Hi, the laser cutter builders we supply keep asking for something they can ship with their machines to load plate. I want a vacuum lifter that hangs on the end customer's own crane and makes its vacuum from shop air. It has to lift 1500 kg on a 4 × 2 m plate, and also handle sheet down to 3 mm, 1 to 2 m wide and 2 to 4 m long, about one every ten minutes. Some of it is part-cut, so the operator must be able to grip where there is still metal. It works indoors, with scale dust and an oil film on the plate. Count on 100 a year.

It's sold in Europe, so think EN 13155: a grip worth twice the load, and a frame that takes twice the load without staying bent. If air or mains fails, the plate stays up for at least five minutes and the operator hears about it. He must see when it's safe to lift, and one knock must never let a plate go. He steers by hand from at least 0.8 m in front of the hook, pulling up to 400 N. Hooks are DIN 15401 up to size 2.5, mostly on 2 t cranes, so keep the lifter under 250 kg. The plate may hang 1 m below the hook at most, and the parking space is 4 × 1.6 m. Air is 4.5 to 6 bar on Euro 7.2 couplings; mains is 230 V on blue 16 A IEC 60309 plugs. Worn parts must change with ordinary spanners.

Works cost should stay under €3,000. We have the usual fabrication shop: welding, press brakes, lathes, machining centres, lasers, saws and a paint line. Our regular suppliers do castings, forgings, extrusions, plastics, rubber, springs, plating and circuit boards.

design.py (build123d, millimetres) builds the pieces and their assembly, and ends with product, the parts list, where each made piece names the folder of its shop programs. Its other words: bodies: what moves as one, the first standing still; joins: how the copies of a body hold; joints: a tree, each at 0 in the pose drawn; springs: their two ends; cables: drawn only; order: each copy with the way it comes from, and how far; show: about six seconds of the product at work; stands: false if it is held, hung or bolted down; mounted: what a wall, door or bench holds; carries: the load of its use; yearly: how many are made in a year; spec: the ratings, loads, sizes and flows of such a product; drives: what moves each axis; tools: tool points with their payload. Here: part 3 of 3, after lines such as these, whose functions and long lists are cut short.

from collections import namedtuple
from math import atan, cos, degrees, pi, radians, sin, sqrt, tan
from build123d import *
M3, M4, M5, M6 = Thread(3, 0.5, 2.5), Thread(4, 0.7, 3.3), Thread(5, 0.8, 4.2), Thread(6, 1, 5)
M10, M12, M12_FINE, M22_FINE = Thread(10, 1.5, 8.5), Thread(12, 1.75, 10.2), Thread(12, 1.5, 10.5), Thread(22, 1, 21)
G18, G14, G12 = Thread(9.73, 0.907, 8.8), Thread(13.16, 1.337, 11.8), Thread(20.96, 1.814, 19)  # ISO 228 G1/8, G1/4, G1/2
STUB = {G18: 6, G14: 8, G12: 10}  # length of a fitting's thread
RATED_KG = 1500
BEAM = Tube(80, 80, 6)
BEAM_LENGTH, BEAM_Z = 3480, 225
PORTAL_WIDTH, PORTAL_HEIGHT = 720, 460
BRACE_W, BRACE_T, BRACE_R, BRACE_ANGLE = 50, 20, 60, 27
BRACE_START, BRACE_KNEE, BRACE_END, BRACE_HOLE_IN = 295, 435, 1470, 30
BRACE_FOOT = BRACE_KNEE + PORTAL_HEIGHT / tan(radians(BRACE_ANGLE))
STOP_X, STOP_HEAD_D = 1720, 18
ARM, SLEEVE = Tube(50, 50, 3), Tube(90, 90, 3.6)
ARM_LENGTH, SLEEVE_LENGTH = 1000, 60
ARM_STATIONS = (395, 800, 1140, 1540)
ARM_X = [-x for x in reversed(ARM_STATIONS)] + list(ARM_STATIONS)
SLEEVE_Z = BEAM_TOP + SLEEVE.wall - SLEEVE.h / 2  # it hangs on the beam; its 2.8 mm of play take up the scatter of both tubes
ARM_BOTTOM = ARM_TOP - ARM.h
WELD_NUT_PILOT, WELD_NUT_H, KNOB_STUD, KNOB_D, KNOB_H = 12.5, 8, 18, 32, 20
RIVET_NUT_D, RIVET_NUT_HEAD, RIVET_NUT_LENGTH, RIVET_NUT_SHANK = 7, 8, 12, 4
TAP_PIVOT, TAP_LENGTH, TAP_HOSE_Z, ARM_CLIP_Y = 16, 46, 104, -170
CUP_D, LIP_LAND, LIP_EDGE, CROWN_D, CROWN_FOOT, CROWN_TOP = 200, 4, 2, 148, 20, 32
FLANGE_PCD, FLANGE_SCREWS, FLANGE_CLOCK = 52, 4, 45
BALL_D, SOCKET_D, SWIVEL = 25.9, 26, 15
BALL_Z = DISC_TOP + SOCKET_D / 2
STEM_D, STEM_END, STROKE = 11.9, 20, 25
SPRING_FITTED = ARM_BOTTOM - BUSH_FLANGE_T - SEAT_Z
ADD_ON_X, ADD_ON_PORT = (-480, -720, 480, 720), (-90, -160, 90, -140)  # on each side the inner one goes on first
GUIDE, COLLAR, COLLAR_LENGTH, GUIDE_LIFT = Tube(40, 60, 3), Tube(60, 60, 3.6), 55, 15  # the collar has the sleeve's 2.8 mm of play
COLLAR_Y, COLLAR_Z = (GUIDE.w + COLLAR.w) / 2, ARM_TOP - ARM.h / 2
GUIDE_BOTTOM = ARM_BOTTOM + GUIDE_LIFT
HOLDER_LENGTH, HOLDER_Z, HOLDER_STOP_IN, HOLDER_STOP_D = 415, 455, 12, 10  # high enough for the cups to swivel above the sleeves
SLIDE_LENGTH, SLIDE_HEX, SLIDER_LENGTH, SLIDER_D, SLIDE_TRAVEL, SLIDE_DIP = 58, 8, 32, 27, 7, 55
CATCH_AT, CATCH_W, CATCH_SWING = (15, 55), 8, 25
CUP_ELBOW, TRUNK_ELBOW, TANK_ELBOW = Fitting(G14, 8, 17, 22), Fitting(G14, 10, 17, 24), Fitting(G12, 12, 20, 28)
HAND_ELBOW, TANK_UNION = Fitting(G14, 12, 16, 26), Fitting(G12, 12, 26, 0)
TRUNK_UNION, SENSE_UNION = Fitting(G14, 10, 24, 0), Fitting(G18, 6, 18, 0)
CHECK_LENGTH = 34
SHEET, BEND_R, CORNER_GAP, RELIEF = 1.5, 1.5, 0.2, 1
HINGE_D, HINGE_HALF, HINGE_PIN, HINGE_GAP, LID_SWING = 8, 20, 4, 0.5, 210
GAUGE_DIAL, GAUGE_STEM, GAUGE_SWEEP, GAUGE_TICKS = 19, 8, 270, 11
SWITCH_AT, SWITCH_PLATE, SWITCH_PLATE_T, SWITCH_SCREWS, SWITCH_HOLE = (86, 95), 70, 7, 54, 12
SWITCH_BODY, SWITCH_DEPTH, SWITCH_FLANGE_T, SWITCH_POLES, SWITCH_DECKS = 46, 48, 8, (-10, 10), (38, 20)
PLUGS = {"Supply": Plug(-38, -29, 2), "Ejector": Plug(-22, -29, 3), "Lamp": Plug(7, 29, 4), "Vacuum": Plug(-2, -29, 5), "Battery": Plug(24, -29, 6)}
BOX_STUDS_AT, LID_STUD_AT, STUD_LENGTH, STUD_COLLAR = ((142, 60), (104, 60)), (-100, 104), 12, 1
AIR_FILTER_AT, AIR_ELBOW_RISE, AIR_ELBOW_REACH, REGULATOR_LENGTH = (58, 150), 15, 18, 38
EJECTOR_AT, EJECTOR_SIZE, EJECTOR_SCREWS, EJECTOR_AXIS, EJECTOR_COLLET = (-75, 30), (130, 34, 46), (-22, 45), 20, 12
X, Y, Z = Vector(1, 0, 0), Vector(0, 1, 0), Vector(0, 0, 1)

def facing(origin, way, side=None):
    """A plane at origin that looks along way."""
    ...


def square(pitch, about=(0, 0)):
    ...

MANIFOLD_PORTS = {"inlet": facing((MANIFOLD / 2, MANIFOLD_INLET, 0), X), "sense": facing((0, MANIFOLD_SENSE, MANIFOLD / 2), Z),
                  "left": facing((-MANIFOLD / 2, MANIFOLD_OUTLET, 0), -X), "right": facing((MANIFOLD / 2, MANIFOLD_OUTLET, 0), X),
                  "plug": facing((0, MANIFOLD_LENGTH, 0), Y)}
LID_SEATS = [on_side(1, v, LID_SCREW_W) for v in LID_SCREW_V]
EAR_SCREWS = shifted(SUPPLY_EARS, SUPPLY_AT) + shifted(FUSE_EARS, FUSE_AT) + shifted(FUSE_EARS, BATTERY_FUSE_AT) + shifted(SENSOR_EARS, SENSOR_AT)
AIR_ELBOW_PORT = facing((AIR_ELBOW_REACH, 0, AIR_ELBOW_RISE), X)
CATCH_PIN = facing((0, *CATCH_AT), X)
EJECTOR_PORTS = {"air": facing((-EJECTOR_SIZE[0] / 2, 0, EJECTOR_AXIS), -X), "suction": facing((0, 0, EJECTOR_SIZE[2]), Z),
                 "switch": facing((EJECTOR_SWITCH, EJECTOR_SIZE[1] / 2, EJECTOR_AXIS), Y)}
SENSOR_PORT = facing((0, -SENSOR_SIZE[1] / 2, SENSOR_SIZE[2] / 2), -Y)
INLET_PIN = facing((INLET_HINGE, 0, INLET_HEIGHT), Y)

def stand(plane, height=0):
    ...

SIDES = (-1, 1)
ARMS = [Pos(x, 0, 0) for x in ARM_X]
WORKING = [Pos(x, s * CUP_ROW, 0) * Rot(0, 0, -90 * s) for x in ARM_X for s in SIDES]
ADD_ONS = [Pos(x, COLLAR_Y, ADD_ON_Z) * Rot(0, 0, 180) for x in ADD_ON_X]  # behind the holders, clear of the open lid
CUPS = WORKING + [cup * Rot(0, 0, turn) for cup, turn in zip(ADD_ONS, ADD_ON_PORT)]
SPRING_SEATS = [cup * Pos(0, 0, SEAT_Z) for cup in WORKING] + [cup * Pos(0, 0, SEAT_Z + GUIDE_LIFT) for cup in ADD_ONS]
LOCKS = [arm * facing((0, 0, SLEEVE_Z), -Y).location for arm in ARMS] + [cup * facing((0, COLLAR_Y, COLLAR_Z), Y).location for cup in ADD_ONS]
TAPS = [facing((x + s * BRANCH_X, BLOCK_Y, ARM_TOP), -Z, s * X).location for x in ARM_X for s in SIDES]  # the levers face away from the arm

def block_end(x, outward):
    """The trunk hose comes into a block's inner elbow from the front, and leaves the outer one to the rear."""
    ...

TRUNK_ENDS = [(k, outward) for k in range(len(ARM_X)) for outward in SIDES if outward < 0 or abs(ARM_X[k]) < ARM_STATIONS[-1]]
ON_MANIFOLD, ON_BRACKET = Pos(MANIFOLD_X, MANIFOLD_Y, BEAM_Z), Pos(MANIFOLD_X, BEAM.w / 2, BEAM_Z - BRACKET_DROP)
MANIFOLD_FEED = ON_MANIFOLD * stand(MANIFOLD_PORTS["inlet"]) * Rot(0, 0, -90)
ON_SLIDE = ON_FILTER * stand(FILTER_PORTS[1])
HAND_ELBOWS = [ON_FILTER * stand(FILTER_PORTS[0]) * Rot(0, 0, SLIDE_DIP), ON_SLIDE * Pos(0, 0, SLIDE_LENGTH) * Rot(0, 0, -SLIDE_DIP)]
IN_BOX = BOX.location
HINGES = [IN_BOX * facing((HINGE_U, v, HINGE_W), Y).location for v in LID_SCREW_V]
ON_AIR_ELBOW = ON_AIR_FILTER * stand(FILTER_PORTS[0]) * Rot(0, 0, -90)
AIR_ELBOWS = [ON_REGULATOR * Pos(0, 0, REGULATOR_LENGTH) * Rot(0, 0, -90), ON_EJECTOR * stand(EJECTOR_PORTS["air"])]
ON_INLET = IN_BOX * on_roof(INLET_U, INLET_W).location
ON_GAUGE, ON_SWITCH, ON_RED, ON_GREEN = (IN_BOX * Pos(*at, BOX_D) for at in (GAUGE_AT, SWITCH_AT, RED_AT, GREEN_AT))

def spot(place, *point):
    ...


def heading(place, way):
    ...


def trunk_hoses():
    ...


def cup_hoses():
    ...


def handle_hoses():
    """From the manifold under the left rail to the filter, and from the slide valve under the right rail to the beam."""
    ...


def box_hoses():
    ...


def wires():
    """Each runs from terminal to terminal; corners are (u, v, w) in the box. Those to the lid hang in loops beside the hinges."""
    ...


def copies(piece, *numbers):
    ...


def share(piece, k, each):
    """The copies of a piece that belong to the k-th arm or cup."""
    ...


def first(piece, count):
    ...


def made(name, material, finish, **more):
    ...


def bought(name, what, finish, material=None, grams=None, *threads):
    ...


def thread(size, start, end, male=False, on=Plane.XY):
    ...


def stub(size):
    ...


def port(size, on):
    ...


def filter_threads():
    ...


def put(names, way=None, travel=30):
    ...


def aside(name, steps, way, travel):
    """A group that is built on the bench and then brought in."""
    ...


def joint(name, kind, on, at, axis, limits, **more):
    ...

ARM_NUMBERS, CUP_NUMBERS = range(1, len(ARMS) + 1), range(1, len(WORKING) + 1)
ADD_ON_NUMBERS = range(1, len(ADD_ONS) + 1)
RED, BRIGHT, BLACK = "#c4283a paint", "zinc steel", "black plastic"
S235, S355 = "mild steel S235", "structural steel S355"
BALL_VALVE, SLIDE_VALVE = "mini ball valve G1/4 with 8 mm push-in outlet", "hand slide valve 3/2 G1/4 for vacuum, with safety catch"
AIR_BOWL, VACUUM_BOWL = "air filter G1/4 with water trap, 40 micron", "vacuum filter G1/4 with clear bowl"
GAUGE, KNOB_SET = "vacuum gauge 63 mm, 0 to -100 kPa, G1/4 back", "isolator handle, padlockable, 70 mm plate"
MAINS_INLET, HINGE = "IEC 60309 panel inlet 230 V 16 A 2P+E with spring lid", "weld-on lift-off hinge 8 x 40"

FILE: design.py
def pieces():
    listed = [
        *(made(name, S355, RED) for name in ("Beam", "Post", "Top bar", "Gusset", "Lifting eye", "Cup holder", "Arm", "Sleeve", "Rail", "Bracket")),
        made("Brace", "structural steel S460N", RED),
        *(made(name, S235, RED) for name in ("End plate", "Bolt boss", "Brace boss", "Port boss", "Handle footing")),
        *(made(name, S235, RED) for name in ("Rear bearer", "Front bearer", "Valve bar", "Grip bar")),
        *(made(name, "aluminium 6061-T6", "aluminium") for name in ("Arm block", "Manifold", "Ball flange")),
        *(made(name, "alloy steel 42CrMo4", BRIGHT) for name in ("Stem", "Long stem")),
        *(made(name, "brass C360", "brass") for name in ("Guide bush", "Long bush")),
        *(made(name, S235, BRIGHT) for name in ("Collar", "Collar guide")),
        *(made(name, "stainless steel 304", "stainless steel") for name in ("Box", "Lid")),
        *(made(name, "galvanised steel DX51D", BRIGHT) for name in ("Mounting plate", "Battery hoop")),
        made("Cup disc", S235, "blackened steel"), made("Cup lip", "rubber NBR", "black rubber"),
        made("Spring", "stainless steel 304", "stainless steel"), made("Board", "FR4", "green plastic"),
        # Screws without a locknut are set with medium thread locker, pipe threads with sealant. Clinch parts in the box and lid are the hard kind for stainless.
        *(bought(name, size, "blackened steel") for name, size in (
            ("Brace bolt", "ISO4762 M12x35"), ("Stop screw", "ISO4762 M12x16"), ("Bracket screw", "ISO4762 M12x20"), ("Handle bolt", "ISO4762 M6x30"))),
        *(bought(name, size, BRIGHT) for name, size in (
            ("Flange screw", "ISO4017 M5x16"), ("Block screw", "ISO4762 M5x40"), ("Foot screw", "ISO4762 M5x8"), ("Filter screw", "ISO4762 M4x12"),
            ("Manifold bolt", "ISO4762 M5x55"), ("Manifold washer", "ISO7089 M5"), ("Manifold nut", "ISO7040 M5"), ("Arm stop", "ISO4762 M6x8"),
            ("Isolator screw", "ISO7045 M3x16"), ("Earth nut", "ISO10511 M4"),
            ("Foot nut", "CLINCH M5"), ("Wall nut", "CLINCH M4"), ("Hoop nut", "CLINCH M4"), ("Ear nut", "CLINCH M3"), ("Gauge nut", "CLINCH M3"),
            ("Plate standoff", "STANDOFF M4x8"), ("Board standoff", "STANDOFF M3x10"))),
        bought("Stem nut", "ISO7040 M10", "blackened steel"), bought("Stem washer", "ISO 7093 large washer M10", BRIGHT, "steel", 12),
        *(bought(name, "ISO7045 M4x8", BRIGHT) for name in ("Inlet screw", "Lid screw", "Floor screw", "Back screw", "Plate screw")),
        *(bought(name, "ISO7045 M3x8", BRIGHT) for name in ("Board screw", "Ear screw", "Gauge screw")),
        bought("Weld nut", "DIN 929 weld nut M10", RED, S235, 11, thread(M10, -1, WELD_NUT_H)),
        bought("Lock knob", "DIN 6336 star knob 32 with steel stud M10x18", BLACK, "steel", 28, thread(M10, 0, KNOB_STUD, True)),
        bought("Rivet nut", "blind rivet nut M5, small countersunk head", BRIGHT, "steel", 2, thread(M5, -RIVET_NUT_SHANK, -RIVET_NUT_LENGTH)),
        bought("Arm cap", "ribbed tube insert 50 x 50", BLACK, "LDPE", 11), bought("Rail bumper", "self-adhesive bumper 20 x 20 x 3", "black rubber", "rubber", 1),
        bought("Hose clip", "self-adhesive tube clip 8", BLACK, "PA6", 1), bought("Rail clip", "self-adhesive tube clip 12", BLACK, "PA6", 2),
        *(bought(name, HINGE, "stainless steel", "stainless steel 304", grams) for name, grams in (("Hinge pin", 10), ("Hinge socket", 6.5))),
        bought("Lid gasket", "self-adhesive foam sealing strip 6 x 3", "black rubber", "foam", 3),
        bought("Hand elbow", "push-in swivel elbow 12 x G1/4", "nickel", "brass", 42, stub(G14)),
        bought("Tank union", "push-in union 12 x G1/2", "nickel", "brass", 40, stub(G12)),
        bought("Elbow", "push-in swivel elbow 8 x G1/4", BLACK, "brass", 20, stub(G14)),
        bought("Trunk elbow", "push-in swivel elbow 10 x G1/4", BLACK, "brass", 26, stub(G14)),
        bought("Tank elbow", "push-in swivel elbow 12 x G1/2", BLACK, "brass", 58, stub(G12)),
        bought("Gauge elbow", "push-in swivel elbow 6 x G1/4 female", BLACK, "brass", 22, port(G14, facing((0, 0, 0), -Z))),
        bought("Sense tee", "push-in branch tee 6 x G1/8", BLACK, "brass", 14, stub(G18)),
        bought("Trunk union", "push-in union 10 x G1/4", "nickel", "brass", 19, stub(G14)),
        bought("Sense union", "push-in union 6 x G1/8", "nickel", "brass", 9, stub(G18)),
        bought("Pipe plug", "hexagon pipe plug G1/4", "brass", "brass", 20, stub(G14)),
        bought("Drain plug", "hexagon pipe plug G1/2", "brass", "brass", 52, stub(G12)),
        bought("Air elbow", "street elbow G1/4", "nickel", "brass", 45, stub(G14), port(G14, AIR_ELBOW_PORT)),
        bought("Air plug", "quick coupling plug Euro 7.2 x G1/4", "nickel", "brass", 25, stub(G14)),
        bought("Cup valve", BALL_VALVE, "nickel", "brass", 55, stub(G14)), bought("Cup valve lever", BALL_VALVE, "red plastic", "brass", 15),
        bought("Slide valve", SLIDE_VALVE, "nickel", "brass", 70, stub(G14), port(G14, Plane.XY.offset(SLIDE_LENGTH))),
        bought("Slide valve sleeve", SLIDE_VALVE, "#1c96d2 paint", "aluminium", 25), bought("Slide valve catch", SLIDE_VALVE, "nickel", "brass", 9),
        bought("Air filter", AIR_BOWL, "aluminium", "aluminium", 150, *filter_threads()), bought("Air filter bowl", AIR_BOWL, "clear", "PC", 25),
        bought("Vacuum filter", VACUUM_BOWL, "#ddd8c4 paint", "aluminium", 150, *filter_threads()), bought("Vacuum filter bowl", VACUUM_BOWL, "clear", "PC", 25),
        bought("Check valve", "vacuum check valve G1/2", "brass", "brass", 120, stub(G12), port(G12, Plane.XY.offset(CHECK_LENGTH))),
        bought("Regulator", "in-line pressure regulator G1/4, preset 4.5 bar", "aluminium", "aluminium", 45, stub(G14), port(G14, Plane.XY.offset(REGULATOR_LENGTH))),
        bought("Ejector", "multistage ejector 170 L/min, -90 kPa at 4.5 bar, with silencer and solenoid valve 12 V 2 W, normally closed", "light grey plastic", "aluminium", 490,
               port(G14, EJECTOR_PORTS["air"]), port(G18, EJECTOR_PORTS["switch"]), *(thread(M4, 0, 9, on=facing((x, 0, 0), Z)) for x in EJECTOR_SCREWS)),
        bought("Pressure switch", "pressure switch G1/8, closes at 4 bar, 42 V 2 A", "brass", "brass", 60, stub(G18)),
        bought("Vacuum switch", "diaphragm vacuum switch G1/8, two contacts that close at -10 and -78 kPa, 3 kPa hysteresis, 42 V 2 A", BLACK, "PBT-GF30", 55, port(G18, SENSOR_PORT)),
        bought("Gauge", GAUGE, "stainless steel", "stainless steel 304", 130, thread(G14, -GAUGE_STEM, -GAUGE_STEM - STUB[G14], True)),
        bought("Gauge hand", GAUGE, "black paint", "aluminium", 0.3), bought("Gauge window", GAUGE, "clear", "PC", 6),
        bought("Sense grommet", "grommet 6 x 11", "black rubber", "rubber NBR", 1),
        bought("Cable gland", "cable gland M12 x 1.5", BLACK, "PA6", 4, thread(M12_FINE, 0, -8, True)),
        bought("Gland nut", "gland locknut M12 x 1.5", BLACK, "PA6", 1, thread(M12_FINE, 0, 5)),
        bought("Mains inlet", MAINS_INLET, "#1260d0 plastic", "PA6 V0", 105), bought("Inlet lid", MAINS_INLET, "#1478e6 plastic", "PA6 V0", 18),
        bought("Isolator", "rotary isolator switch, 2 poles, 230 V 20 A", BLACK, "PA6 V0", 120,
               *(thread(M3, -SHEET, -SHEET - SWITCH_FLANGE_T, on=facing(place, Z)) for place in square(SWITCH_SCREWS))),
        bought("Isolator plate", KNOB_SET, "#f0c030 plastic", "PC", 30), bought("Isolator knob", KNOB_SET, "#a8101c plastic", "PC", 25),
        bought("Green lamp", "pilot lamp 22 mm, green LED 12 V 0.2 W", "#14824a plastic", "PC", 18, thread(M22_FINE, 0, -14, True)),
        bought("Alarm", "panel sounder 22 mm with flashing red LED, 12 V 1 W, 95 dB at 1 m", "#b01830 plastic", "PC", 28, thread(M22_FINE, 0, -14, True)),
        bought("Bezel nut", "bezel ring nut M22 x 1", BLACK, "PA6", 2, thread(M22_FINE, 0, 6)),
        bought("Power supply", "enclosed power supply 230 V to 13.8 V 25 W", "aluminium", "aluminium", 130),
        *(bought(name, f"fuse terminal with fuse 5 x 20, {link} 250 V", "light grey plastic", "PA6 V0", 18) for name, link in (("Mains fuse", "T1 A"), ("Battery fuse", "F0.315 A"))),
        bought("Battery", "sealed lead battery 12 V 1.3 Ah", BLACK, "ABS", 570), bought("Foam pad", "self-adhesive foam pad 60 x 20 x 6", "black rubber", "foam", 1),
        # Only the header is soldered, and the plug pulls off it
        *(bought(f"{name} plug", f"JST XH {plug.ways}-way header with keyed plug", "white plastic", "PA6", 1) for name, plug in PLUGS.items()),
        bought("Earth stud", "ISO 13918 weld stud M4x12", "stainless steel", "stainless steel 304", 1, thread(M4, STUD_COLLAR, STUD_LENGTH, True)),
        bought("Wire clamp", "self-adhesive flat cable clamp 24", "white plastic", "PA6", 2.5),
        bought("Ring lug", "crimp ring terminal M4", "tin", "copper", 1),
    ]
    return {name: facts for entry in listed for name, facts in entry.items()}


def arm_fittings(k):
    """The elbows and the end plug of an arm's block, each with the way it is screwed in from."""
    out = 1 if ARM_X[k - 1] > 0 else -1
    elbows = [(f"Trunk elbow-{n + 1}", X * out * outward) for n, (arm, outward) in enumerate(TRUNK_ENDS) if arm == k - 1]
    return elbows + [(f"Pipe plug-{1 + (out > 0)}", X * out)] * (len(elbows) == 1)


def cup_parts(k):
    return [f"{piece}-{k}" for piece in ("Cup disc", "Cup lip", "Ball flange", "Elbow")] + share("Flange screw", k, FLANGE_SCREWS)


def bodies():
    lid = [f"{piece}-1" for piece in ("Lid", "Lid gasket", "Gauge", "Gauge window", "Gauge elbow", "Isolator", "Isolator plate", "Green lamp", "Alarm")]
    lid += first("Hinge socket", 2) + first("Gauge screw", 3) + first("Gauge nut", 3) + first("Isolator screw", 4) + first("Bezel nut", 2)
    listed = {"frame": ["Beam-1"], "slide valve": ["Slide valve sleeve-1"], "catch": ["Slide valve catch-1"], "inlet lid": ["Inlet lid-1"],
              "lid": lid + ["Earth stud-3", "Ring lug-4", "Earth nut-3", "Wire clamp-2"], "lid screw 1": ["Lid screw-1"], "lid screw 2": ["Lid screw-2"],
              "isolator": ["Isolator knob-1"], "gauge": ["Gauge hand-1"]}
    for k in ARM_NUMBERS:
        listed[f"arm {k}"] = [f"{piece}-{k}" for piece in ("Arm", "Sleeve", "Weld nut", "Arm block", "Hose clip")] + [name for name, _ in arm_fittings(k)] \
            + [name for piece in ("Arm cap", "Arm stop", "Guide bush", "Rivet nut", "Block screw", "Cup valve") for name in share(piece, k, 2)]
        listed[f"lock {k}"] = [f"Lock knob-{k}"]
    for k in CUP_NUMBERS:
        listed |= {f"stem {k}": [f"Stem-{k}", f"Stem washer-{k}", f"Stem nut-{k}", f"Spring-{k}"], f"cup {k}": cup_parts(k), f"shut-off {k}": [f"Cup valve lever-{k}"]}
    for k in ADD_ON_NUMBERS:
        n, lock = len(WORKING) + k, len(ARMS) + k
        listed |= {f"add-on cup {k}": cup_parts(n), f"add-on stem {k}": [f"Long stem-{k}", f"Stem washer-{n}", f"Stem nut-{n}", f"Spring-{n}"],
                   f"add-on collar {k}": [f"Collar guide-{k}", f"Collar-{k}", f"Long bush-{k}", f"Weld nut-{lock}"],
                   f"add-on lock {k}": [f"Lock knob-{lock}"]}
    return listed


def arm_travel(k):
    """Toward -x and +x: to the post, to the next arm's cups, to the brace or to the stop screw."""
    x, half = abs(ARM_X[k - 1]), SLEEVE_LENGTH / 2
    n = ARM_STATIONS.index(x)
    under_brace = BRACE_FOOT + BRACE_R * tan(radians(BRACE_ANGLE / 2)) - sqrt(SLEEVE.wall * (2 * BRACE_R + BRACE_T - SLEEVE.wall))
    inner = (PORTAL_WIDTH / 2 + half, ARM_STATIONS[0] + CUP_D, ARM_STATIONS[1] + CUP_D, BRACE_END + half)[n]
    outer = (ARM_STATIONS[1] - CUP_D, ARM_STATIONS[2] - CUP_D, under_brace - half, STOP_X - STOP_HEAD_D / 2 - half)[n]
    return [inner - x, outer - x] if ARM_X[k - 1] > 0 else [x - outer, x - inner]


def holder_travel(k):
    """Toward -x and +x: to the post's rounded corner, to the next cup or to the screw under the holder's end."""
    x, corner = abs(ADD_ON_X[k - 1]), 2 * BEAM.wall
    near, far = sorted({abs(place) for place in ADD_ON_X})
    post = PORTAL_WIDTH / 2 - corner + sqrt((CUP_D / 2 + corner) ** 2 - (COLLAR_Y - BEAM.w / 2 + corner) ** 2)
    screw = PORTAL_WIDTH / 2 + HOLDER_LENGTH - HOLDER_STOP_IN - HOLDER_STOP_D / 2 - COLLAR_LENGTH / 2
    inner, outer = (post, far - CUP_D) if x == near else (near + CUP_D, screw)
    return [inner - x, outer - x] if ADD_ON_X[k - 1] > 0 else [x - outer, x - inner]


def joints():
    listed = []
    for k, x in zip(ARM_NUMBERS, ARM_X):
        listed += [joint(f"arm {k}", "slide", "frame", (x, 0, BEAM_Z), X, arm_travel(k), after={f"lock {k}": 360}, holds_by=[f"Lock knob-{k}", "Beam-1"]),
                   joint(f"lock {k}", "screw", f"arm {k}", (x, -SLEEVE.w / 2, SLEEVE_Z), -Y, [0, 9 * 360], pitch=M10.pitch, comes_out=True)]
    for k, cup, tap in zip(CUP_NUMBERS, WORKING, TAPS):
        arm = f"arm {(k + 1) // 2}"
        listed += [joint(f"stem {k}", "slide", arm, spot(cup, 0, 0, ARM_BOTTOM), Z, [0, STROKE]),  # the stem can also turn in its bush
                   joint(f"cup {k}", "ball", f"stem {k}", spot(cup, 0, 0, BALL_Z), Z, [-SWIVEL, SWIVEL], holds_by=[f"Cup lip-{k}", f"Stem-{k}"]),
                   joint(f"shut-off {k}", "hinge", arm, spot(tap, 0, 0, TAP_PIVOT), X, [0, 90], holds_by=[f"Cup valve lever-{k}", f"Cup valve-{k}"])]
    for k, cup, lock in zip(ADD_ON_NUMBERS, ADD_ONS, LOCKS[len(ARMS):]):
        listed += [joint(f"add-on collar {k}", "slide", "frame", lock.position, X, holder_travel(k), after={f"add-on lock {k}": 360},
                         holds_by=[f"Lock knob-{len(ARMS) + k}", f"Cup holder-{(k + 1) // 2}"]),
                   joint(f"add-on lock {k}", "screw", f"add-on collar {k}", spot(lock, 0, 0, COLLAR.w / 2), heading(lock, Z), [0, 9 * 360], pitch=M10.pitch, comes_out=True),
                   joint(f"add-on stem {k}", "slide", f"add-on collar {k}", spot(cup, 0, 0, GUIDE_BOTTOM), Z, [0, STROKE]),  # it can also turn
                   joint(f"add-on cup {k}", "ball", f"add-on stem {k}", spot(cup, 0, 0, BALL_Z), Z, [-SWIVEL, SWIVEL], holds_by=[f"Cup lip-{len(WORKING) + k}", f"Long stem-{k}"])]
    screws_out = {f"lid screw {k}": 13 * 360 for k in (1, 2)}
    listed += [joint(name, "screw", "frame", spot(IN_BOX, *seat.origin), X, [0, turns], pitch=M4.pitch, comes_out=True) for (name, turns), seat in zip(screws_out.items(), LID_SEATS)]
    return listed + [
        joint("catch", "hinge", "frame", spot(ON_SLIDE, *CATCH_PIN.origin), Y, [0, CATCH_SWING], holds_by="hand"),  # its own spring drops it in
        joint("slide valve", "slide", "frame", ON_SLIDE.position, X, [0, SLIDE_TRAVEL], after={"catch": CATCH_SWING}, holds_by=["Slide valve sleeve-1", "Slide valve-1"]),
        joint("lid", "hinge", "frame", HINGES[0].position, -Z, [0, LID_SWING], after=screws_out, holds_by="hand"),
        joint("isolator", "hinge", "lid", ON_SWITCH.position, Y, [0, 90], holds_by=["Isolator knob-1", "Isolator plate-1"]),  # the detent is in the switch
        joint("gauge", "hinge", "lid", ON_GAUGE.position, -Y, [0, GAUGE_SWEEP], holds_by="load"),
        joint("inlet lid", "hinge", "frame", spot(ON_INLET, *INLET_PIN.origin), Y, [0, 110], holds_by="hand")]  # its own spring shuts it


def joins():
    """Steel is MIG welded, the hinges are TIG welded, and the earth studs are stud welded."""
    with_one = lambda names, other, kind: [[name, other, kind] for name in names]
    bars = ("Rear bearer-1", "Front bearer-1", "Valve bar-1", "Grip bar-1")
    listed = with_one(first("End plate", 2) + first("Bolt boss", 3) + first("Brace boss", 2) + first("Port boss", 3) + first("Handle footing", 4) + first("Post", 2), "Beam-1", "weld")
    listed += with_one(copies("Bolt boss", 4, 5) + first("Post", 2) + first("Gusset", 2) + ["Lifting eye-1"], "Top bar-1", "weld")
    for k in (1, 2):
        listed += [[f"Gusset-{k}", f"Post-{k}", "weld"], [f"Cup holder-{k}", f"Post-{k}", "weld"], *with_one(bars, f"Rail-{k}", "weld"), [f"Rail bumper-{k}", f"Rail-{k}", "glue"],
                   *with_one(share("Rail clip", k, 2), f"Rail-{k}", "glue"), [f"Hinge pin-{k}", "Box-1", "weld"], [f"Hinge socket-{k}", "Lid-1", "weld"]]
    for k in ARM_NUMBERS:
        listed += [[f"Sleeve-{k}", f"Arm-{k}", "weld"], [f"Weld nut-{k}", f"Sleeve-{k}", "weld"], [f"Hose clip-{k}", f"Arm-{k}", "glue"],
                   *with_one(share("Arm cap", k, 2), f"Arm-{k}", "press"), *with_one(share("Rivet nut", k, 2), f"Arm-{k}", "crimp")]
    for k in ADD_ON_NUMBERS:
        listed += [[f"Collar-{k}", f"Collar guide-{k}", "weld"], [f"Weld nut-{len(ARMS) + k}", f"Collar-{k}", "weld"]]
    listed += [[f"Cup lip-{k}", f"Cup disc-{k}", "overmould"] for k in range(1, len(CUPS) + 1)]
    listed += with_one(first("Foot nut", 4) + first("Wall nut", 6) + first("Plate standoff", 4), "Box-1", "press")
    listed += with_one(first("Board standoff", 4) + first("Ear nut", len(EAR_SCREWS)), "Mounting plate-1", "press")
    listed += with_one(first("Gauge nut", 3), "Lid-1", "press") + with_one(first("Hoop nut", 2), "Battery hoop-1", "press")
    listed += with_one([f"{name} plug-1" for name in PLUGS], "Board-1", "solder")
    listed += [["Sense grommet-1", "Box-1", "snap"], ["Lid gasket-1", "Lid-1", "glue"], ["Wire clamp-1", "Box-1", "glue"], ["Wire clamp-2", "Lid-1", "glue"]]
    return listed + with_one(first("Earth stud", 2), "Box-1", "weld") + [["Earth stud-3", "Lid-1", "weld"], ["Foam pad-1", "Battery hoop-1", "glue"]]


def cup_steps(k, stem_name, up):
    lip = {"put": [f"Cup lip-{k}"], "in_place": "poured"}  # it is pressed and vulcanised round the disc
    return [put(f"Cup disc-{k}"), lip, put(stem_name, up), put(f"Ball flange-{k}", up, 210),
            put(share("Flange screw", k, FLANGE_SCREWS) + [f"Elbow-{k}"], up), put(f"Spring-{k}", up, 160)]


def box_steps():
    plate = [put("Mounting plate-1"), put(first("Board standoff", 4) + first("Ear nut", len(EAR_SCREWS)), Y),
             put(["Power supply-1", "Mains fuse-1", "Battery fuse-1", "Vacuum switch-1"], -Y),
             put(first("Ear screw", len(EAR_SCREWS)), -Y), put("Sense tee-1", -Z),
             *aside("board", [put("Board-1"), put([f"{name} plug-1" for name in PLUGS], -Y)], -Y, 40), put(first("Board screw", 4), -Y)]
    lid = [put("Lid-1"), put(first("Hinge socket", 2), -X), put("Earth stud-3", Y), put(first("Gauge nut", 3), Y), put(["Lid gasket-1", "Wire clamp-2"], Y),
           put(["Gauge-1", "Gauge hand-1", "Gauge window-1"], -Y), put(first("Gauge screw", 3), -Y), put("Gauge elbow-1", Y),
           put("Isolator-1", Y), put(["Isolator plate-1", "Isolator knob-1"], -Y), put(first("Isolator screw", 4), -Y),
           put(["Green lamp-1", "Alarm-1"], -Y, 60), put(first("Bezel nut", 2), Y, 60),
           put("Ring lug-4", Y), put("Earth nut-3", Y)]
    battery = [put("Battery-1"), *aside("hoop", [put("Battery hoop-1"), put(first("Hoop nut", 2), Z), put("Foam pad-1", -Z, 60)], Z, 70)]
    air = [put(["Air filter-1", "Air filter bowl-1"]), put("Air elbow-1", X), put("Air plug-1", Z), put("Regulator-1", -X), put(f"Elbow-{len(CUPS) + 1}", -X)]
    ejector = [put("Ejector-1"), put("Pressure switch-1", Z), put(f"Elbow-{len(CUPS) + 2}", X)]
    hung_open = {"turn": {"at": list(HINGES[0].position), "axis": list(-Z), "angle": 90}, "path": [[0, 0, HINGE_HALF], [0, -60, 0]]}
    return [put("Box-1"), put(first("Hinge pin", 2), -X), put(first("Earth stud", 2), X), put(first("Foot nut", 4), Z), put(first("Wall nut", 4), -Z),
            put(copies("Wall nut", 5, 6), -X), put(first("Plate standoff", 4), Y),
            put(first("Ring lug", 2), X), put("Ring lug-3", X), put([*first("Earth nut", 2), "Wire clamp-1"], X),
            put(["Sense grommet-1", "Cable gland-1"], Y), put("Gland nut-1", -Y),
            *aside("ejector", ejector, Y, 30), put(copies("Back screw", 1, 2), -Y), *aside("air filter", air, Y, 30), put(copies("Back screw", 3, 4), -Y),
            *aside("plate", plate, -Y, 130), put(first("Plate screw", 4), -Y),
            {"group": "battery", "steps": battery}, {"put": ["@battery"], "path": [[0, 0, 4], [0, -120, 0]]}, put(first("Floor screw", 2), -Z),
            put(["Mains inlet-1", "Inlet lid-1"], Z, 40), put(first("Inlet screw", 4), Z),
            {"group": "lid", "steps": lid}, {"put": ["@lid"], **hung_open}, put(first("Lid screw", 2), X)]

def order():
    """Each weldment is coated before anything is fitted to it."""
    steps = [put("Beam-1"), put(first("Brace boss", 2) + ["Port boss-1"], Z, 90), put(first("Bolt boss", 3) + first("Handle footing", 2), Y, 40),
             put(copies("Handle footing", 3, 4) + ["Port boss-2"], -Y), put("Port boss-3", -Z), put("End plate-1", -X), put("End plate-2", X),
             put(first("Post", 2), Z), put("Top bar-1", Z, 90), put(copies("Bolt boss", 4, 5), Z, 40), put(first("Gusset", 2), -Y, 60), put("Lifting eye-1", Z),
              put("Cup holder-1", -X), put("Cup holder-2", X)]
    for k in sorted(ARM_NUMBERS, key=lambda k: abs(ARM_X[k - 1])):
        x, (front, rear) = ARM_X[k - 1], share("Arm cap", k, 2)
        block = [put(f"Arm block-{k}"), *(put(*fitting) for fitting in arm_fittings(k)), *(put([f"Cup valve-{n}", f"Cup valve lever-{n}"], -Z) for n in (2 * k - 1, 2 * k))]
        arm = [put(f"Arm-{k}"), put(f"Sleeve-{k}", Z), put(f"Weld nut-{k}", -Y), put(share("Rivet nut", k, 2), Z), put([f"Hose clip-{k}", *share("Arm stop", k, 2)], -Z),
               put(front, -Y), put(rear, Y), *aside(f"block {k}", block, Z, 60), put(share("Block screw", k, 2), Z, 50)]
        steps += aside(f"arm {k}", arm, X * (x / abs(x)), BEAM_LENGTH / 2 - abs(x) + 100)
    steps += [put(first("Lock knob", len(ARMS)), -Y), put(first("Stop screw", 2), Y), put(first("Brace", 2), Z), put(first("Brace bolt", 4), Z, 40)]
    for k in CUP_NUMBERS:
        steps += aside(f"cup {k}", [*cup_steps(k, f"Stem-{k}", Z), put(f"Guide bush-{k}", Z, 90)], -Z, 90)
    steps += [put(first("Stem washer", len(WORKING)), Z), put(first("Stem nut", len(WORKING)), Z)]
    manifold = [put("Manifold-1"), put("Trunk union-1", -X), put(["Trunk union-2", "Tank elbow-2"], X), put("Sense union-1", Z), put("Pipe plug-3", Y)]
    steps += [put("Drain plug-1", -Z), put("Tank union-1", -Y), put("Check valve-1", Z), put("Tank elbow-1", Z), put("Bracket-1", Y), put("Bracket screw-1", Y),
              *aside("manifold", manifold, Z, 60), put(first("Manifold bolt", 2), Z, 60), put(first("Manifold washer", 2), -Z), put(first("Manifold nut", 2), -Z)]
    valve = [put(["Vacuum filter-1", "Vacuum filter bowl-1"]), put("Hand elbow-1", -X),
             put(["Slide valve-1", "Slide valve sleeve-1", "Slide valve catch-1"], X), put("Hand elbow-2", X)]
    handle = [put("Rail-1"), put(["Rear bearer-1", "Front bearer-1", "Valve bar-1", "Grip bar-1"], X), put("Rail-2", X),
              put(first("Rail bumper", 2), -Y), put(first("Rail clip", 4), -Z), *aside("hand valve", valve, -Y, 40), put(first("Filter screw", 2), Y, 60)]
    steps += [*aside("handle", handle, Z, 120), put(first("Handle bolt", 4), Z, 40),
              *aside("box", box_steps(), Z, 100), put(first("Foot screw", 4), -Z, 40)]
    for k, x in zip(ADD_ON_NUMBERS, ADD_ON_X):
        n, lock = len(WORKING) + k, len(ARMS) + k
        collar = [put(f"Collar guide-{k}"), put(f"Collar-{k}", -Y), put(f"Weld nut-{lock}", -Y), put(f"Long bush-{k}", -Z, 70)]
        unit = [*cup_steps(n, f"Long stem-{k}", Z), *aside(f"collar {k}", collar, Z, 100), put(f"Stem washer-{n}", Z), put(f"Stem nut-{n}", Z)]
        off_holder = PORTAL_WIDTH / 2 + HOLDER_LENGTH - abs(x) + COLLAR_LENGTH / 2 + 5
        steps += [*aside(f"add-on {k}", unit, X * (x / abs(x)), off_holder), put(f"Lock knob-{lock}", -Y)]
    return steps + [put(copies("Arm stop", 2 * len(ARMS) + 1, 2 * len(ARMS) + 2), -Z)]


def springs():
    ends = [(f"stem {k}", f"arm {(k + 1) // 2}") for k in CUP_NUMBERS] + [(f"add-on stem {k}", f"add-on collar {k}") for k in ADD_ON_NUMBERS]
    return [{"copy": f"Spring-{k + 1}", "from": [below, list(seat.position)], "to": [above, list(spot(seat, 0, 0, SPRING_FITTED))]}
            for k, (seat, (below, above)) in enumerate(zip(SPRING_SEATS, ends))]


def show():
    """Spread the arms, shut the valve, switch on, land on the plate, grip, lift, set down, press the catch and release."""
    locks = lambda turn: {f"lock {k}": turn for k in ARM_NUMBERS}
    stems = lambda rise: {f"stem {k}": rise for k in CUP_NUMBERS}
    cups = lambda tilt: {f"cup {k}.tilt": tilt * SIDES[k % 2] for k in CUP_NUMBERS}
    spread = {f"arm {k}": shift for k, shift in zip(ARM_NUMBERS, (-140, -135, -130, -125, 125, 130, 135, 140))}
    return [{"move": locks(360), "seconds": 0.4}, {"move": spread, "seconds": 1.2}, {"move": locks(0) | {"catch": CATCH_SWING}, "seconds": 0.4},
            {"move": {"slide valve": SLIDE_TRAVEL, "isolator": 90}, "seconds": 0.4}, {"move": stems(20) | cups(8), "seconds": 0.7},
            {"move": cups(0) | {"slide valve": 0}, "seconds": 0.5}, {"move": {"catch": 0, "gauge": 230}, "light": True, "seconds": 0.7},
            {"move": stems(0), "seconds": 0.8}, {"move": stems(20), "seconds": 0.6},
            {"move": {"catch": CATCH_SWING}, "seconds": 0.3}, {"move": {"slide valve": SLIDE_TRAVEL, "gauge": 0}, "seconds": 0.5}]


def flows():
    """The shop's air as far as the regulator's elbow; then the air that is sucked: through an arm's ball valve, the manifold, and the handle's filter and valve."""
    inside = lambda place, fitting: list(spot(place, fitting.reach - 3, 0, fitting.rise) if fitting.reach else spot(place, 0, 0, fitting.rise - 3))
    air = {"in": list(spot(ON_AIR_ELBOW * stand(AIR_ELBOW_PORT), 0, 0, 24)), "out": inside(AIR_ELBOWS[0], CUP_ELBOW)}
    branch = {"in": list(spot(TAPS[0], 0, 0, TAP_LENGTH - 3)), "out": inside(block_end(ARM_X[0], -1), TRUNK_ELBOW)}
    main = {"in": inside(ON_MANIFOLD * stand(MANIFOLD_PORTS["left"]), TRUNK_UNION), "out": inside(MANIFOLD_FEED, TANK_ELBOW)}
    hand = {"in": inside(HAND_ELBOWS[0], HAND_ELBOW), "out": inside(HAND_ELBOWS[1], HAND_ELBOW)}
    return [{"of": "air", "bar": 6, "bore": 4, **air},
            {"of": "air", "bar": -0.9, "bore": 5, **branch, "open": {"shut-off 1": 0}, "shut": {"shut-off 1": 90}},
            {"of": "air", "bar": -0.9, "bore": 6, **main},
            {"of": "air", "bar": -0.9, "bore": 5, **hand, "open": {"slide valve": 0}, "shut": {"catch": CATCH_SWING, "slide valve": SLIDE_TRAVEL}}]


product = {
    "name": "Pneumatic vacuum sheet lifter, 1500 kg",
    "yearly": 100,
    "pieces": pieces(),
    "bodies": bodies(),
    "joins": joins(),
    "joints": joints(),
    "drives": [],  # the crane lifts it; every axis is set by hand or follows the plate
    "springs": springs(),
    # Air, 4.5 to 6 bar, 110 L/min: plug, filter, regulator, 8 mm hose, solenoid valve, ejector, which exhausts into the open behind the box.
    # Sucked air: cups, 8 mm hoses, ball valves, arm blocks, coiled 10 mm trunks, manifold, 12 mm hose, filter, slide valve, 12 mm hose, beam,
    #   check valve, 12 mm hose, ejector. A 6 mm hose leads from the manifold to the vacuum switch and the gauge.
    #   Only the slide valve grips and releases. It needs no supply and stays where it is put; to release, press its catch and draw its sleeve.
    #   The beam, at -90 kPa, brings the 2.5 litres of landed cups and hoses to -78 kPa. Its check valve holds the plate when air or mains fail.
    # 230 V, 0.1 A, from the mains inlet: isolator, fuse T1 A in the live core, power supply; box, lid and supply are earthed.
    # 13.8 V, 1.8 A, from the supply (plug J1); the board draws up to 0.5 A behind a 1 A fuse. It charges the battery, opens the ejector's valve
    #   (J2, 0.17 A, 3 x 0.5 mm2), and works relay K1 through the pressure switch (J2) and the vacuum switch's deep contact (J4).
    #   While both are closed, Q2 stops the charge, so that the battery alone must light the green lamp: with none, or with its fuse blown, the lamp stays dark.
    # 12 V, 0.1 A, from the battery through fuse F0.315 A (plug BT1), whatever the isolator's setting, but only while the vacuum switch's shallow contact (J4) feels a grip:
    #   green lamp (J3) if vacuum, air, mains and battery are all good, else the alarm (J3). Released, the lifter is silent and draws nothing from the battery.
    #   That quick fuse also guards the charging resistor against a reversed or shorted battery.
    "cables": trunk_hoses() + cup_hoses() + handle_hoses() + box_hoses() + wires(),
    "order": order(),
    "show": show(),
    # At -75 kPa, where the green lamp goes out, a cup holds 1.9 kN: twice its sixteenth of the rated load. The stems hang on their nuts, so the arms
    # are set to share the plate. Overhang loads the outer cups; for the same margin the load chart is 1500 kg to 4.5 m, 1000 kg at 5 m, 400 kg at 6 m, 200 kg at 8 m.
    "tools": [{"on": f"Cup disc-{k}", "at": list(cup.position), "payload_kg": RATED_KG / len(WORKING)} for k, cup in zip(CUP_NUMBERS, WORKING)],
    "carries": [{"on": first("Cup disc", len(WORKING)), "newtons": round(RATED_KG * 9.81)}],  # the vacuum pulls on the lips and discs together
    "stands": False,  # empty, it hangs 2 degrees toward the handle, and levels itself as it lands
    "mounted": ["Lifting eye-1"],  # it hangs on the crane's hook, where it can swing, and is parked on its cups
    "spec": {
        "grams": 197000,
        "volts": 230,
        "watts": 25,
        "flows": flows(),
    },
}
